We make rigid plastic U-shaped troughs that carry fibre patch cords above equipment racks.
We need a coupler that joins our 24 x 4 inch trough end to end, or to a fitting, on site.

1. Volume is 20,000 a year. Works cost should be 12 dollars or less, tooling apart.
2. It takes our channel: 644.6 mm wide at the top, 114 high, hollow walls 10.8 thick, sides leaning out 3.5°, inside corners of 10 mm radius. Ends are sawn square on site, without holes.
3. It also takes our fittings: 647.1 ±0.8 mm wide, 113.8 high, walls 12.5 thick.
4. The channel has rails 4 mm proud round its lower corners, from 300 mm off centre to 15 mm up the sides. Two 2 mm webs hang 10 mm below its floor, 250 mm either side of centre.
5. One installer pushes each end home by hand, with no tool and at most 150 N. A 400 N shove must do no harm. Marks on the outside of the trough are acceptable.
6. Each trough holds against a 250 N pull along the run.
7. It releases with the 3/8 inch nut driver that our installers carry. Nothing may have to come off overhead, and it must be reusable.
8. Cords must not touch a sawn edge up to 90 mm above the trough's underside, or any metal. Steps across the floor are 2 mm at most. At least 40 mm of each end is enclosed.
9. Separate brackets carry the run. The coupler bears only the cords lying on it, 40 N.
10. It takes up no more than 150 mm of the run, and stands no more than 30 mm outside the trough, below or beside it.
11. It weighs 1.2 kg or less, since it is held overhead in one hand.
12. It is for indoor use, yellow, in material rated UL 94 V-0.

---

**What the joint has to do**

The brackets carry the run, so the coupler aligns two ends, holds them together and covers the cuts. I design for 300 N of pull, 450 N of shove and 50 N of cords, a little above the brief.

The hard part is the fit. The same opening takes a 644.6 mm channel with 10.8 mm walls and a fitting up to 647.9 mm with 12.5 mm walls. The ends are plain, so there is no hole or notch to hook into.

**A slot on each side of a centre stop**

An outer sleeve alone would leave the cuts open to the cords. An inner sleeve alone gives nothing to press the trough against. I use both: a smooth U-shaped liner inside, a ribbed wall outside, and a centre rib that joins them and stops both troughs.

Two sheet-steel skins could do this, but the cords may not touch metal, so the inner one would need a plastic lining, and the centre stop a joint all round. An extruded plastic section would need its centre stop and clip seats added afterwards. One moulding includes them all, which also serves the cost target.

The outer wall is 124 mm long and the liner 110 mm. The installer can lay a trough on the projecting 7 mm, then push it under the liner. About 50 mm of each end lies under the liner.

**Fitting two widths of trough**

The troughs slide on ridges. Carried up to the height of a trough's top edge, these are 649.1 mm apart. That leaves the widest fitting 0.6 mm a side; 0.1% of scatter in shrinkage takes about half of it.

The slot is 13 mm at the floor and 14.5 mm at the sides. At 14 mm the narrowest fitting would have only about 0.1 mm a side at the liner, and a body 0.1% oversize would bind on it. At 14.5 mm it has 0.6 mm. The channel's sides then clear the liner by 1.3 mm each. The ridges can let a channel enter 2.8 mm off centre, so the liner's sides are bevelled on the slot face. Draft and bevel set their edge back by 2 mm, which together with the clearance makes 3.3 mm and covers it.

The liner's floor is bevelled on the cable face instead, so its back can lie on the trough. Its edge is 0.8 mm thick and rounded, which leaves a step of about 1.4 mm. The liner's outer corners have a radius of 11.5 mm, to clear the channel's 10 mm.

The outer wall steps out 6.5 mm from the ridges round the lower corners, for the rails. Two slits between ribs let the webs through.

**Gripping a plain wall**

Screws through the trough would need a tool and make chips among the cords. Moulded plastic hooks are cheap, but a hook 25 mm long and 2 mm thick, bent 4.9 mm for the widest fitting, strains by 1.5 × 2 × 4.9 / 25² = 2.4%. It would stay bent for years, and a plastic point hardly sinks into plastic.

I choose toothed steel arms that trail at 45° as the trough enters. Pulling the trough back tries to stand them up, so they press harder. Five clips, three below and one on each side, share 300 N as 60 N each. Three clips would have to take 100 N each.

Each clip has two arms, one per trough, so pull passes through its back from one trough to the other. All five clips are the same stamping, which keeps the cost to one set of tools.

**How stiff an arm can be**

The teeth stand 5.5 mm into the slot. The channel pushes them back 3.1 to 3.3 mm and the sides of the widest fitting 4.9 mm. I estimate 17 N and 25 N of pressure, with 520 and 780 MPa in the fold. Hard 301 stainless yields at 965 MPa or more. A fitting pressed sideways against the ridges pushes the teeth back the full 5.5 mm. With 60 N of pull I then expect 955 MPa, only just under yield and still to be tested. The strip's thickness can vary by more than that 1%, so a longer arm or a smaller bite must be worked out before the die is cut.

The strip is 0.5 mm thick. For the same travel stress rises with thickness, so 0.7 mm would reach 780 × 0.7 / 0.5 = 1,090 MPa and take a set.

Five arms at 17 N, with friction of 0.4 on both faces of the trough, need 2 × 0.4 × 85 = 68 N to slide in. Bending the arms back as the trough's edge passes takes a little more. On the channel the arm lies at about 36°, so 60 N of pull adds 60 × tan 36° = 44 N of pressure.

**Letting go overhead**

Finger releases would need five arms held back at once while the trough is drawn out. Instead, one screw clamps each clip on a boss. Three and a half turns at 1.81 mm pitch back it off 6.3 mm, more than the 5.5 mm of bite. About 8 mm of full thread stays engaged, so the screw need not come out.

By then the clip has left the ribs that stop it turning, which stand 6 mm past its seat. The wall beside each window still guides the arm, with about 1 mm either side. Tightening draws the clip back between its ribs on its rounded flange bends.

When tight, the screw head ends 21.3 mm from the ridges and the ribs reach 22 mm, so nothing stands proud.

**Moulding the body**

The body is yellow V-0 PC/ABS. At 20,000 a year an injection mould with slides is justified. A mould opening upward would need slides for both deep slots, so it opens along the run and parts at the centre rib. With 0.6° of draft, the outer wall thins from 3.4 mm at the centre to 2.1 mm at the mouths.

Between the clip bays the centre rib is 8.8 mm thick at the liner and cored by a 4 mm groove into two skins, to avoid a thick section. If 450 N lands on 50 mm of one skin, spanning 13 mm and at least 2.4 mm thick, bending stress is (450 × 13 / 8) / (50 × 2.4² / 6) = 15 MPa.

Three slides form the clip bays. The side slides draw level, so the side shelves lie level too. The side screw holes lean 3.5° with the walls; they are cored at 4.2 mm and drilled to 5.1 mm.

**Clips and screws**

The clips, 100,000 a year, are stamped in a progressive die, folded on a multi-slide and passivated. They are not tumbled, which would blunt the teeth.

The screws are bought: zinc-plated, thread-forming, 1/4-14 x 3/4 inch, with a 3/8 inch hex washer head. They need no inserts. The 12.7 mm boss is twice the screw's diameter.

**Putting it together**

1. Cool the body on a fixture, trim the gates, drill the two side holes and gauge the slots.
2. Lay it floor upward, drop in three clips and drive their screws to a set torque.
3. Fit the side clips in the same way.
4. Check that all ten rows of teeth stand in the slots.

**Check against the brief**

- Cost, 12 dollars: not costed. One body moulding, one clip design and standard screws serve it, but material, moulding, drilling, clips, screws and assembly must be added up before tooling is ordered.
- Channel: met, with 1.3 mm a side at the liner. The 4 mm rails have a 6.5 mm pocket, and the 2 mm webs 6.7 mm slits.
- Fittings: met by the sums. The widest keeps 0.6 mm a side at the ridges. The narrowest has 0.6 mm a side at the liner, and 0.6 - 0.3 = 0.3 mm in a body 0.1% oversize. Measure real fittings before cutting the tool.
- Push-in, 150 N: to be tested. For the widest fitting I estimate 100 N to slide, and up to 120 N as its edge bends the arms back.
- Shove, 400 N: met; 15 MPa in the rib at 450 N, and 17 MPa over the sides' 14.5 mm. Doubled at the root fillets that is 34 MPa, against about 50 MPa at yield.
- Pull, 250 N: to be tested on real hollow walls, since it depends on the teeth sinking in. Test the channel 1.3 mm off centre too, where it pushes one side's teeth back only 3.1 - 1.3 = 1.8 mm. If the teeth slip, they must be reshaped.
- Release: met for the tool, and nothing has to come off. The screws are not captive and leave after about nine and a half turns. The side clips do not drop clear by weight; they only stop pressing, so drawing a trough out past them is to be tested. If they catch, they must be tied to their screw heads, which isn't in the model yet.
- Reuse: to be tested. With the widest fitting, the edge where a clip's flange runs out may locally pass yield. The stress at its notch, of 2.3 mm radius, has to be calculated, and if need be the flange shortened to make room for a larger radius.
- Sawn edges: met, covered to about 102 mm above the channel's underside. The top 12 mm stays bare.
- Metal and floor step: met; no metal on the cable face, and 1.4 mm. The side walls have a 4.1 mm step at the lead-in with the channel central.
- Enclosed length: met, 50 mm.
- Cords, 40 N: met; the liner rests on the trough floors, where, even if the draft lets only 1 mm of each end bear, 50 N / (2 × 1 × 580) is 0.04 MPa.
- Space: met, 124 mm of run and about 25 mm outside the trough.
- Mass: about 1 kg by estimate, to be weighed.
- Indoor use: met; the plastic keeps its shape to about 80 °C, and the steel is stainless or zinc-plated.
- Yellow: met. V-0: to be tested; the grade's rating must hold at the liner's 0.8 mm edge.

design.py (build123d, millimetres) builds the pieces and their assembly, and ends with product, the parts list, where each made piece names the folder of its shop programs. Its other words: bodies: what moves as one, the first standing still; joints: a tree, each at 0 in the pose drawn; flexible: thin and springy; stops: copies that meet at the end of a range; followers: pushed along until they touch; order: each copy with the way it comes from, and how far; show: about six seconds of the product at work; stands: false if it is held, hung or bolted down; mounted: what a wall, door or bench holds; comes_out: pulls right out; part_of: the larger machine; limbs: a latch, tab or flap that bends as part of its piece; carries: the load of its use; yearly: how many are made in a year; spec: the ratings, loads, sizes and flows of such a product; tools: tool points with their payload.

FILE: design.py
"""Push-in base coupler for a 24 x 4 inch fibre raceway: a moulded body, five barbed spring clips and their screws."""
from math import asin, cos, degrees, radians, sin, tan

from build123d import *


TROUGH_WIDTH, TROUGH_HEIGHT, PLAY = 647.9, 114, 1.2  # the play covers 0.1 % of scatter in shrinkage
CHANNEL_WALL = 10.8
LEAN = 3.5  # of the side walls
SLOT, SIDE_SLOT = 13, 14.5  # from the ridges to the liner, whose sides clear the inside of the narrower channel by 1.3 each, and of the narrowest fitting by 0.6

# Body
HEIGHT, LENGTH = 126, 124
DRAFT = 0.6
LINER, LINER_LENGTH, LINER_R = 3.4, 110, 11.5  # the radius is that of its back
LINER_CROWN, LINER_CORNER = 1.5, 2.5
LINER_EDGE, LINER_EDGE_R = 0.8, 0.3  # the cables run over thin, rounded edges
WALL = 3.4  # outer wall, at the centre rib
RIDGE = 1.2  # the ribs stand through the outer wall, and the trough slides on them
LEAD_IN, LEAD_IN_FALL = 6, 0.8
DEPTH = 22  # from the ridges to the back of the ribs
RIB, RIB_END, RIB_ROUND, RIB_FALL = 3.3, 11, 24, 1.2  # the draft leaves the ribs 2 thick at the mouths
ROOT_R = 0.6
PAIR = 10  # between the ribs of a pair
WEB, WEB_Y = 2.2, 31.5
SPINE, SPINE_R, SPINE_TOP_R, GROOVE = 8.8, 28, 2, 4  # the centre rib, cored from outside
POCKET_X, POCKET, POCKET_R = 293, 6.5, 10  # room for the channel's rails
SLIT_X = 250  # room for the webs under the channel
SIDE_Z, LOW_SHELF = 91, -46.5  # height of the side bay, and the lowest shelf from there
SHELF_CANT = LEAN  # the shelves lie level, so that the side slides draw straight out

# Clip bays; the three under the floor repeat the side bay
BAY, BAY_PITCH = 30, 181
SEAT = 16  # from the ridges to the clip's back
WINDOW_FROM, WINDOW_TO = 8, 28  # along the run; the far end slopes like the arm, and clears it
WINDOW, WINDOW_FLARE = 19.5, 5  # across, between the cheeks that guide the arm
BOSS, PILOT, PILOT_DEPTH, DRILL_POINT = 12.7, 5.1, 20, 118
COUNTERSINK = 7.5  # keeps the thread off the boss's rim
POST, CORE, CORE_DEPTH = 8.4, 4.2, 29.5  # a hollow post carries each boss on to the liner
FLUTES, FLUTE_PITCH, FLUTE, FLUTE_HEIGHT, FLUTE_ANGLE, LIP = 6, 4.2, 2.6, 2, 76, 2

# Spring clip
STRIP, FOLD_R, BEND_R, NOTCH_R, CLIP_HOLE = 0.5, 2, 3, 2.3, 6.8  # the arms fold across the grain, the flanges bend along it
CLIP_LENGTH, CLIP_WIDTH = 72, 26
FLANGE_LENGTH, FLANGE_HEIGHT = 63.5, 5  # the flanges' ends are cut at 45 degrees in the flat, and run out into the arms
ARM_WIDTH, ARM_ANGLE = 17.5, 45
BITE = 5.5
TEETH, TOOTH, GULLET = 5, 2.5, 0.6  # the points sink into the trough, and a pull wedges them deeper

# Thread-forming screw 1/4-14 x 3/4 in, hex washer head for a 3/8 in nut driver
SCREW_D, SCREW_PITCH, SCREW_LENGTH, SCREW_TIP = 6.35, 1.81, 19.05, 3
HEAD_AF, HEAD_HEIGHT, WASHER_D, WASHER = 9.53, 4.8, 12.7, 1.2
RELEASE_TURNS, OUT_TURNS = 3.5, 11  # turns that let the teeth leave the slot, and that take the screw out

SLOPE = tan(radians(DRAFT))
ROOT, ROOT_CORNER = SIDE_SLOT + 1, LINER_R - 1  # the centre rib ends inside the liner
FOLD_Y, FLANGE_X = CLIP_LENGTH / 2 - FOLD_R - STRIP, CLIP_WIDTH / 2 - BEND_R - STRIP  # where the bends begin
FLANGE_BEND, FLANGE_LEG = radians(90) * (BEND_R + STRIP / 2), FLANGE_HEIGHT - BEND_R - STRIP  # in the flat
RUN_OUT = FLANGE_LENGTH / 2 + FLANGE_X - ARM_WIDTH / 2  # where a flange's end meets the arm's side
ARM_Y, ARM_Z = FOLD_Y + FOLD_R * sin(radians(ARM_ANGLE)), FOLD_R + FOLD_R * cos(radians(ARM_ANGLE))
ARM = (SEAT + BITE - ARM_Z - STRIP * cos(radians(ARM_ANGLE))) / sin(radians(ARM_ANGLE))

# Each wall has its own frame: x across the bays, y along the run, z from the ridges toward the liner
FLOOR_HALF = (TROUGH_WIDTH + PLAY) / 2 - TROUGH_HEIGHT * tan(radians(LEAN))
FLOOR = Pos(0, 0, DEPTH)
RIGHT = Pos(FLOOR_HALF + (SIDE_Z - DEPTH) * tan(radians(LEAN)), 0, SIDE_Z) * Rot(0, LEAN - 90, 0)
LEFT = Rot(0, 0, 180) * RIGHT
FLOOR_BAYS = (-BAY_PITCH, 0, BAY_PITCH)
BAYS = [LEFT, RIGHT, *(FLOOR * Pos(x, 0, 0) for x in FLOOR_BAYS)]
PIVOT = -SEAT - FLANGE_HEIGHT / 2  # ribs are spaced where they guide the clip's flanges
SHELVES = [LOW_SHELF, -BAY / 2, BAY / 2, BAY / 2 + PAIR]
SHELF_Z = [(RIGHT * Pos(x, 0, PIVOT)).position.Z for x in SHELVES]
RIB_PAIRS = [x + side * (BAY + PAIR) / 2 for x in FLOOR_BAYS for side in (-1, 1)] + [-SLIT_X, -BAY_PITCH / 2, BAY_PITCH / 2, SLIT_X]
FLOOR_RIBS = sorted([-POCKET_X, POCKET_X] + [x + side * PAIR / 2 for x in RIB_PAIRS for side in (-1, 1)])
FLOOR_PANELS = [(-POCKET_X, -SLIT_X - PAIR / 2), (-SLIT_X + PAIR / 2, SLIT_X - PAIR / 2), (SLIT_X + PAIR / 2, POCKET_X)]

UP = (Align.CENTER, Align.CENTER, Align.MIN)


def shift(z, cant):
    """How far a canted rib lies off its station at z."""
    return (PIVOT - z) * tan(radians(cant))


def trough(out, radius, aside=None):
    """The outline of the ridges, on which a trough slides, grown by out (at the sides by aside), with round lower corners."""
    low, high = DEPTH - out, HEIGHT + DEPTH
    half = [FLOOR_HALF + (aside or out) / cos(radians(LEAN)) + (z - DEPTH) * tan(radians(LEAN)) for z in (low, high)]
    with BuildSketch() as outline:
        Polygon((-half[0], low), (half[0], low), (half[1], high), (-half[1], high), align=None)
        fillet(outline.vertices().group_by(Axis.Y)[0], radius)
    return outline.sketch


def drafted(section, length=LENGTH):
    """A section across the run, drawn both ways from the parting plane."""
    with BuildPart() as part:
        with BuildSketch():
            add(section)
        extrude(amount=length / 2, taper=DRAFT)
        mirror(about=Plane.XY)
    return Plane.XZ * part.part


def blade(x0, x1, width, z0, z1, cant=0):
    """A plate across the run that narrows from z0 to z1 by the draft."""
    taper = abs(z1 - z0) * SLOPE
    with BuildPart() as part:
        with BuildSketch(Plane.XZ):
            near, far = shift(z0, cant), shift(z1, cant)
            Polygon((x0 + near, z0), (x1 + near, z0), (x1 + far - taper, z1), (x0 + far + taper, z1), align=None)
        extrude(amount=width, both=True)
        with BuildSketch(Plane.YZ):
            Polygon((-width / 2, z0), (width / 2, z0), (width / 2 - taper, z1), (taper - width / 2, z1), align=None)
        extrude(amount=TROUGH_WIDTH, both=True, mode=Mode.INTERSECT)
    return part.part


def liner_section(floor, side, thickness):
    """A U that stands off the floor's ridges by floor, and off the side ridges by side."""
    radius = LINER_R + SLOT - floor
    return trough(-floor, radius, -side) - trough(-floor - thickness, radius - thickness, -side - thickness)


def liner():
    """The smooth inner U that bridges both trough ends. Its floor lies on the trough's and is bevelled on the cable face;
    its sides are bevelled on the slot face, and lead in a channel as far off centre as the ridges let it come."""
    end, top, fall = LINER_LENGTH / 2, HEIGHT - LINER_CROWN, LINER_LENGTH / 2 * SLOPE
    with BuildSketch(Plane.XZ.offset(end)) as edge:
        add(liner_section(SLOT + fall, SIDE_SLOT + LINER - fall - LINER_EDGE, LINER_EDGE))
    with BuildPart() as part:
        add(drafted(liner_section(SLOT, SIDE_SLOT, LINER), LINER_LENGTH - 2 * LEAD_IN))
        loft([part.faces().sort_by(Axis.Y)[0], edge.sketch.face()], ruled=True)
        fillet(part.edges().group_by(Axis.Y)[0].filter_by_position(Axis.Z, 0, HEIGHT), LINER_EDGE_R)
        mirror(about=Plane.XZ)
        with BuildSketch(Plane.YZ) as side:
            Polygon((-end, 0), (end, 0), (end, top), (0, HEIGHT), (-end, top), align=None)
            fillet(side.vertices().group_by(Axis.Y)[1], LINER_CORNER)
        extrude(amount=TROUGH_WIDTH, both=True, mode=Mode.INTERSECT)
    return part.part


def ribs(stations, cant):
    """Ribs with round ends; each forms a ridge in the slots and crosses the centre rib's groove."""
    end, middle = LENGTH / 2, (ROOT - DEPTH) / 2
    with BuildSketch() as section:
        with Locations([(x + shift(middle, cant), middle) for x in stations]):
            Trapezoid(RIB + 2 * ROOT * SLOPE, ROOT + DEPTH + 2, 90 - DRAFT, rotation=180 + cant)
    with BuildPart() as part:
        add(drafted(section.sketch))
        with BuildSketch(Plane.YZ):
            with BuildLine():
                fall = (end - LEAD_IN - SPINE / 2) * SLOPE
                Polyline((end, -RIB_END), (end, -fall - LEAD_IN_FALL), (end - LEAD_IN, -fall), (SPINE / 2 - ROOT * SLOPE, 0),
                         (SPINE / 2, ROOT), (0, ROOT), (0, -DEPTH), (SPINE / 2, -DEPTH))
                back = Line((SPINE / 2, -DEPTH), (end - RIB_ROUND, RIB_FALL - DEPTH))
                TangentArc(back @ 1, (end, -RIB_END), tangent=back % 1)
            make_face()
            mirror(about=Plane.YZ)
        extrude(amount=TROUGH_WIDTH, both=True, mode=Mode.INTERSECT)
    return part.part


def fluting():
    """Fine ribs that stiffen a bay's panel from each window to the lip at its edge."""
    back, end = -RIDGE - WALL / 2, LENGTH / 2
    height = WALL / 2 + FLUTE_HEIGHT
    with BuildPart() as part:
        with BuildSketch(Plane.XZ.offset(WINDOW_TO)):
            with Locations((0, back - height / 2)), GridLocations(FLUTE_PITCH, 0, FLUTES, 1):
                Trapezoid(FLUTE + WALL / 2 / tan(radians(FLUTE_ANGLE)), height, FLUTE_ANGLE, rotation=180)
        extrude(amount=end - WINDOW_TO - LIP / 2)
        with BuildSketch(Plane.YZ):
            Polygon((-end, back), (-end, back - height), (LIP - end, back - height), (LIP + height / 5 - end, back), align=None)
        extrude(amount=BAY / 2, both=True)
        mirror(about=Plane.XZ)
    return part.part


def cheeks(cant):
    """The wall goes on beside the windows, and keeps a slackened clip in line with its bay by the arms."""
    middle = -RIDGE - WALL / 2
    with BuildSketch() as section:
        with Locations((shift(middle, cant), middle)):
            Rectangle(BAY, WALL)
        with Locations((0, middle)):
            Trapezoid(WINDOW + 2 * WALL * tan(radians(WINDOW_FLARE)), WALL, 90 - WINDOW_FLARE, mode=Mode.SUBTRACT)
    return drafted(section.sketch, 2 * (WINDOW_TO + WALL))


def boss_axis(cant):
    """Boss and core pin lie along the slide's travel, and cross the screw's axis half-way down its thread."""
    return Pos(0, 0, -SEAT / 2) * Rot(0, -cant, 0) * Pos(0, 0, -SEAT / 2 - 1)


def mount(cant):
    """A round screw boss on the outer wall; its post and a single web cross the slot behind it."""
    shoulder, top = SEAT + 1 - 2 * RIDGE, SEAT + 1 + ROOT
    with BuildPart() as boss:
        with BuildSketch(Plane.XZ):
            Polygon((0, 0), (BOSS / 2, 0), (BOSS / 2 + shoulder * SLOPE, shoulder), (POST / 2, SEAT + 1), (POST / 2, top), (0, top), align=None)
        revolve()
    return boss_axis(cant) * boss.part + blade(-BAY / 2, BAY / 2, WALL, ROOT, -2 * RIDGE, cant)


def core_hole(cant):
    with BuildPart() as part:
        with Locations(boss_axis(cant)):
            Cone(CORE / 2, CORE / 2 - (CORE_DEPTH + 1) * SLOPE, CORE_DEPTH + 1, align=UP)
    return part.part


def pilot_hole(cant):
    # Moulded with draft in the floor; in the leaning side walls it is drilled
    taper, point = 0 if cant else PILOT_DEPTH / 2 * SLOPE, PILOT / 2 / tan(radians(DRILL_POINT / 2))
    with BuildPart() as part:
        with BuildSketch(Plane.XZ):
            with Locations((0, -SEAT)):
                Polygon((0, 0), (COUNTERSINK / 2, 0), (PILOT / 2 + taper, (COUNTERSINK - PILOT) / 2 - taper),
                        (PILOT / 2 - taper, PILOT_DEPTH), (0, PILOT_DEPTH + point), align=None)
        revolve()
    return part.part


def is_root(point, bays, cant):
    """True where a rib meets the back of the outer wall, outside the bays."""
    on_wall = abs(point.Z + RIDGE + WALL - abs(point.Y) * SLOPE) < 0.05 and GROOVE < abs(point.Y) < LENGTH / 2 - 1
    return on_wall and all(abs(point.X - x - shift(point.Z, cant)) > BAY / 2 for x in bays)


def wall(stations, panels, bays, cant=0):
    """One straight run of the outer wall, with its centre rib, ribs and clip bays."""
    middle, reach = -RIDGE - WALL / 2, SEAT - RIDGE
    with BuildSketch() as section:
        for x0, x1 in panels:
            with Locations(((x0 + x1) / 2 + shift(middle, cant), middle)):
                Rectangle(x1 - x0 + RIB / 2, WALL)
    ends = [stations[0], *(x + side * BAY / 2 for x in bays for side in (-1, 1)), stations[-1]]
    runs = list(zip(ends[::2], ends[1::2]))  # the centre rib is double between the bays
    with BuildPart() as part:
        add(drafted(section.sketch))
        add([blade(x0, x1, SPINE, ROOT, -DEPTH, cant) for x0, x1 in runs])
        add([Pos(x + shift(middle, cant), 0, 0) * fluting() for x in bays])
        add([Pos(x, 0, 0) * mount(cant) for x in bays])
        with Locations([(x, 0, -SEAT) for x in bays]):
            Box(BAY, LENGTH, DEPTH, align=(Align.CENTER, Align.CENTER, Align.MAX), mode=Mode.SUBTRACT)
        with BuildSketch([Plane.YZ.offset(x + shift(middle, cant)) for x in bays]):
            Polygon((WINDOW_FROM, -RIDGE), (WINDOW_FROM - 2 * reach * SLOPE, -SEAT), (WINDOW_TO + reach / tan(radians(ARM_ANGLE)), -SEAT), (WINDOW_TO, -RIDGE), align=None)
            mirror(about=Plane.YZ)
        extrude(amount=BAY / 2, both=True, mode=Mode.SUBTRACT)
        add([Pos(x, 0, 0) * cheeks(cant) for x in bays])
        add([Pos(x, 0, 0) * (pilot_hole(cant) + core_hole(cant)) for x in bays], mode=Mode.SUBTRACT)
        add([blade(x0, x1, GROOVE, -DEPTH, ROOT, cant) for x0, x1 in runs], mode=Mode.SUBTRACT)
        add(ribs(stations, cant))
        fillet([edge for edge in part.edges() if is_root(edge.center(), bays, cant)], ROOT_R)
    return part.part


def side_wall():
    """Four shelves, tied by webs above and below the bay."""
    with BuildPart() as part:
        add(wall(SHELVES, [(SHELVES[0], SHELVES[-1])], [0], SHELF_CANT))
        with Locations((0, -WEB_Y, 0), (0, WEB_Y, 0)):
            add([blade(x0, x1, WEB, -RIDGE - WALL / 2, RIB_FALL - DEPTH, SHELF_CANT) for x0, x1 in (SHELVES[:2], SHELVES[2:])])
        top = part.edges().filter_by_position(Axis.X, SHELVES[-1] - 1, HEIGHT).filter_by_position(Axis.Z, ROOT / 3, 2 * ROOT / 3)
        fillet(top.filter_by(lambda edge: abs(edge.center().Y) > 1), SPINE_TOP_R)
    return part.part


def corner():
    """The rail pocket and the centre rib, from the last floor rib to the lowest shelf on the right."""
    with BuildSketch() as zone:
        with Locations((POCKET_X - RIB / 4, -1)):
            Rectangle(HEIGHT, SHELF_Z[0] + RIB / 4 + 1, align=Align.MIN)
    with BuildPart() as part:
        with BuildSketch(Plane.XZ):
            add(trough(DEPTH, SPINE_R))
            add(trough(-ROOT, ROOT_CORNER), mode=Mode.SUBTRACT)
            add(zone.sketch, mode=Mode.INTERSECT)
        extrude(amount=SPINE / 2 - DEPTH * SLOPE, both=True)
        add(drafted((trough(POCKET + WALL, POCKET_R) - trough(POCKET, POCKET_R - WALL)) & zone.sketch))
        add(blade(0, TROUGH_WIDTH, GROOVE, 0, HEIGHT / 2), mode=Mode.SUBTRACT)
    return part.part


def make_body():
    with BuildPart() as body:
        add([RIGHT * side_wall(), corner()])
        mirror(about=Plane.YZ)
        add(FLOOR * wall(FLOOR_RIBS, FLOOR_PANELS, FLOOR_BAYS))
        add(liner())
        roots = body.edges(Select.NEW).filter_by(lambda edge: GROOVE < abs(edge.center().Y) < SPINE)
        fillet(roots.filter_by(lambda edge: edge.length > BAY or edge.center().Z > SHELF_Z[2]), ROOT_R)
    return body.part


def teeth(tip):
    """The toothed end of an arm in its own plane, as (across, along)."""
    pitch, points = ARM_WIDTH / TEETH, []
    for k in range(TEETH):
        x, foot = ARM_WIDTH / 2 - (k + 0.5) * pitch, (pitch - GULLET) / 2
        points += [(x + foot, tip - TOOTH), (x, tip), (x - foot, tip - TOOTH)]
    return [(ARM_WIDTH / 2, tip - TOOTH), *points[1:-1], (-ARM_WIDTH / 2, tip - TOOTH)]


def flange():
    """Half of a stiffening flange; its slanting end winds round the bend."""
    axis, end = Vector(FLANGE_X, 0, -BEND_R - STRIP), FLANGE_LENGTH / 2
    with BuildSketch(Plane.XZ.offset(-end)) as scrap:
        with Locations((axis.X, axis.Z)):
            Rectangle(FLANGE_HEIGHT, 2 * FLANGE_HEIGHT, align=(Align.MIN, Align.CENTER))
    with BuildPart() as part:
        with BuildSketch(Plane.YZ.offset(FLANGE_X)):
            Rectangle(end, STRIP, align=(Align.MIN, Align.MAX))
        revolve(axis=Axis(axis, (0, 1, 0)), revolution_arc=90)
        add(Solid.extrude_linear_with_rotation(scrap.sketch.face(), axis + (0, end, 0), (0, -FLANGE_BEND, 0), -90), mode=Mode.SUBTRACT)
        with BuildSketch(Plane.YZ.offset(FLANGE_X + BEND_R)):
            Polygon((0, axis.Z), (0, -FLANGE_HEIGHT), (end - FLANGE_BEND - FLANGE_LEG, -FLANGE_HEIGHT), (end - FLANGE_BEND, axis.Z), align=None)
        extrude(amount=STRIP)
    return part.part


def make_spring_clip():
    """The back bears on z = 0; the arms rise toward the liner, and the flanges point away."""
    arm_plane = Plane((0, ARM_Y, ARM_Z), x_dir=(-1, 0, 0), z_dir=(0, sin(radians(ARM_ANGLE)), cos(radians(ARM_ANGLE))))
    with BuildPart() as clip:
        with BuildSketch(Plane.XY.offset(-STRIP)) as back:
            Polygon((0, 0), (FLANGE_X, 0), (FLANGE_X, FLANGE_LENGTH / 2), (ARM_WIDTH / 2, RUN_OUT), (ARM_WIDTH / 2, FOLD_Y), (0, FOLD_Y), align=None)
            fillet(back.vertices().sort_by_distance((ARM_WIDTH / 2, RUN_OUT))[0], NOTCH_R)
            Circle(CLIP_HOLE / 2, mode=Mode.SUBTRACT)
        extrude(amount=STRIP)
        with BuildSketch(Plane.XZ.offset(-FOLD_Y)):
            Rectangle(ARM_WIDTH, STRIP, align=(Align.CENTER, Align.MAX))
        revolve(axis=Axis((0, FOLD_Y, FOLD_R), (1, 0, 0)), revolution_arc=180 - ARM_ANGLE)
        with BuildSketch(arm_plane):
            Polygon((-ARM_WIDTH / 2, 0), (ARM_WIDTH / 2, 0), *teeth(ARM), align=None)
        extrude(amount=STRIP)
        add(flange())
        mirror(about=Plane.XZ)
        mirror(about=Plane.YZ)
    return clip.part


def make_screw():
    with BuildPart() as screw:
        with BuildSketch():
            RegularPolygon(HEAD_AF / 2, 6, major_radius=False)
        extrude(amount=HEAD_HEIGHT)
        Cone(HEAD_AF / 2 + 2 * HEAD_HEIGHT, HEAD_AF / 2, HEAD_HEIGHT, align=UP, mode=Mode.INTERSECT)
        Cylinder(WASHER_D / 2, WASHER, align=UP)
        with Locations((0, 0, SCREW_TIP - SCREW_LENGTH)):
            Cylinder(SCREW_D / 2, SCREW_LENGTH - SCREW_TIP, align=UP)
        with Locations((0, 0, -SCREW_LENGTH)):
            Cone(SCREW_D / 3, SCREW_D / 2, SCREW_TIP, align=UP)
    return screw.part


if __name__ == "__main__":
    body, clip, screw = make_body(), make_spring_clip(), make_screw()
    assembly = Compound(children=[
        Location() * body,  # Body-1
        *[place * Pos(0, 0, -SEAT) * clip for place in BAYS],  # Spring clip
        *[place * Pos(0, 0, -SEAT - STRIP) * Rot(180, 0, 0) * screw for place in BAYS],  # Screw
    ])

SLACK = 360 * RELEASE_TURNS
PULL, SHOVE = 300, 450  # newtons on one trough: the pull that the joint is designed to hold, and two hands that push it home
TIP = (0, ARM_Y - ARM * cos(radians(ARM_ANGLE)), ARM_Z + ARM * sin(radians(ARM_ANGLE)))
# The arms' full swing takes the teeth back to the ridges; the channel, pressed on the liner, stands off them
ARM_SWING, GRIP = (ARM_ANGLE - degrees(asin(sin(radians(ARM_ANGLE)) - push / ARM)) for push in (BITE, BITE - SLOT + CHANNEL_WALL))
MOUNTS = [(n, place * Pos(0, 0, -SEAT), -Plane(place).z_dir) for n, place in enumerate(BAYS, 1)]
ARMS = [(f"arm {n} {'back' if (Plane(seat).y_dir * side).Y > 0 else 'front'}", n, seat, side) for n, seat, _ in MOUNTS for side in (-1, 1)]

product = {
    "name": "Fibre raceway base coupler, 24 x 4 in",
    "yearly": 20000,
    "pieces": {
        "Body": {"folder": "body", "material": "PC-ABS V0", "finish": "#f5c93c plastic"},
        "Spring clip": {"folder": "spring_clip", "material": "stainless spring steel 301", "finish": "stainless steel", "flexible": True},
        "Screw": {"bought": "hex washer head thread-forming screw 1/4-14 x 3/4 in", "material": "steel", "finish": "zinc steel", "grams": 7,
                  "threads": [{"male": True, "d": SCREW_D, "pitch": -SCREW_PITCH, "from": [0, 0, 0], "to": [0, 0, -SCREW_LENGTH]}]},
    },
    "bodies": {"body": ["Body-1"], **{f"clip {n}": [f"Spring clip-{n}"] for n, *_ in MOUNTS}, **{f"screw {n}": [f"Screw-{n}"] for n, *_ in MOUNTS}},
    "joints": [
        *({"name": f"slacken {n}", "type": "screw", "on": "body", "moves": f"screw {n}", "at": seat.position, "axis": out,
           "pitch": SCREW_PITCH, "range": [0, 360 * OUT_TURNS], "comes_out": True} for n, seat, out in MOUNTS),
        *({"name": f"release {n}", "type": "slide", "on": "body", "moves": f"clip {n}", "at": seat.position, "axis": out,
           "range": [0, OUT_TURNS * SCREW_PITCH], "comes_out": True} for n, seat, out in MOUNTS),
    ],
    # Weight keeps the floor clips on the screw heads; the side clips are pushed out only while their arms bear on a trough
    "followers": [{"joint": f"release {n}", "between": [f"Spring clip-{n}", f"Screw-{n}"], "toward": 1} for n, *_ in MOUNTS],

    "stops": [{"joint": f"release {n}", "at": 0, "between": [f"Spring clip-{n}", "Body-1"]} for n, *_ in MOUNTS],

    # Arm, fold and the back's end bend as one leaf, the arm giving half of the travel; they press only once a trough is pushed in
    "limbs": [{"name": name, "of": f"Spring clip-{n}", "at": (seat * Pos(0, side * ARM_Y, ARM_Z)).position, "axis": Plane(seat).x_dir * side,
               "box": [[-CLIP_WIDTH / 2, min(0, side * CLIP_LENGTH), ARM_Z], [CLIP_WIDTH / 2, max(0, side * CLIP_LENGTH), DEPTH]],
               "range": [0, ARM_SWING]} for name, n, seat, side in ARMS],
    "order": [{"put": ["Body-1"]},
              *({"put": [f"{piece}-{n}"], "from": out, "travel": 30} for n, _, out in MOUNTS[::-1] for piece in ("Spring clip", "Screw"))],
    "show": [
        {"move": {name: GRIP for name, *_ in ARMS if "front" in name}, "seconds": 0.8},  # the first trough pushes in
        {"move": {name: GRIP for name, *_ in ARMS if "back" in name}, "seconds": 0.8},  # then the second
        {"move": {**{f"slacken {n}": SLACK for n, *_ in MOUNTS}, **{name: 0 for name, *_ in ARMS}}, "seconds": 2.4},  # the clips follow the heads and let go
        {"move": {f"slacken {n}": 0 for n, *_ in MOUNTS}, "seconds": 2},
    ],
    # The two trough ends hold it: its liner lies on their floors, and its clips grip them; it is bolted to nothing
    "stands": False, "mounted": ["Body-1"], "part_of": "fibre raceway",
    "carries": [{"on": ["Body-1"], "newtons": 50}],  # the cables that lie on the liner at half fill
    "spec": {"size": [691, LENGTH, HEIGHT], "grams": 1000, "mates": [],
             "loads": [{"on": "Body-1", "newtons": SHOVE, "way": [0, 1, 0], "at": [0, -SPINE / 2, DEPTH + SLOT / 2]},
                       *({"on": f"Spring clip-{n}", "newtons": PULL / len(BAYS) / cos(radians(ARM_ANGLE)), "at": (seat * Pos(TIP)).position,
                          "way": Plane(seat).y_dir * cos(radians(ARM_ANGLE)) + out * sin(radians(ARM_ANGLE))} for n, seat, out in MOUNTS)],
             # All five screws are slackened and stay in their bosses; one trough is drawn back, then the coupler comes off the other
             "swap": {"pull": [0, -1, 0], "grip": "Body-1", "release": "slacken 1", "tools": True, "undo": [f"Screw-{n}" for n, *_ in MOUNTS]}},
}
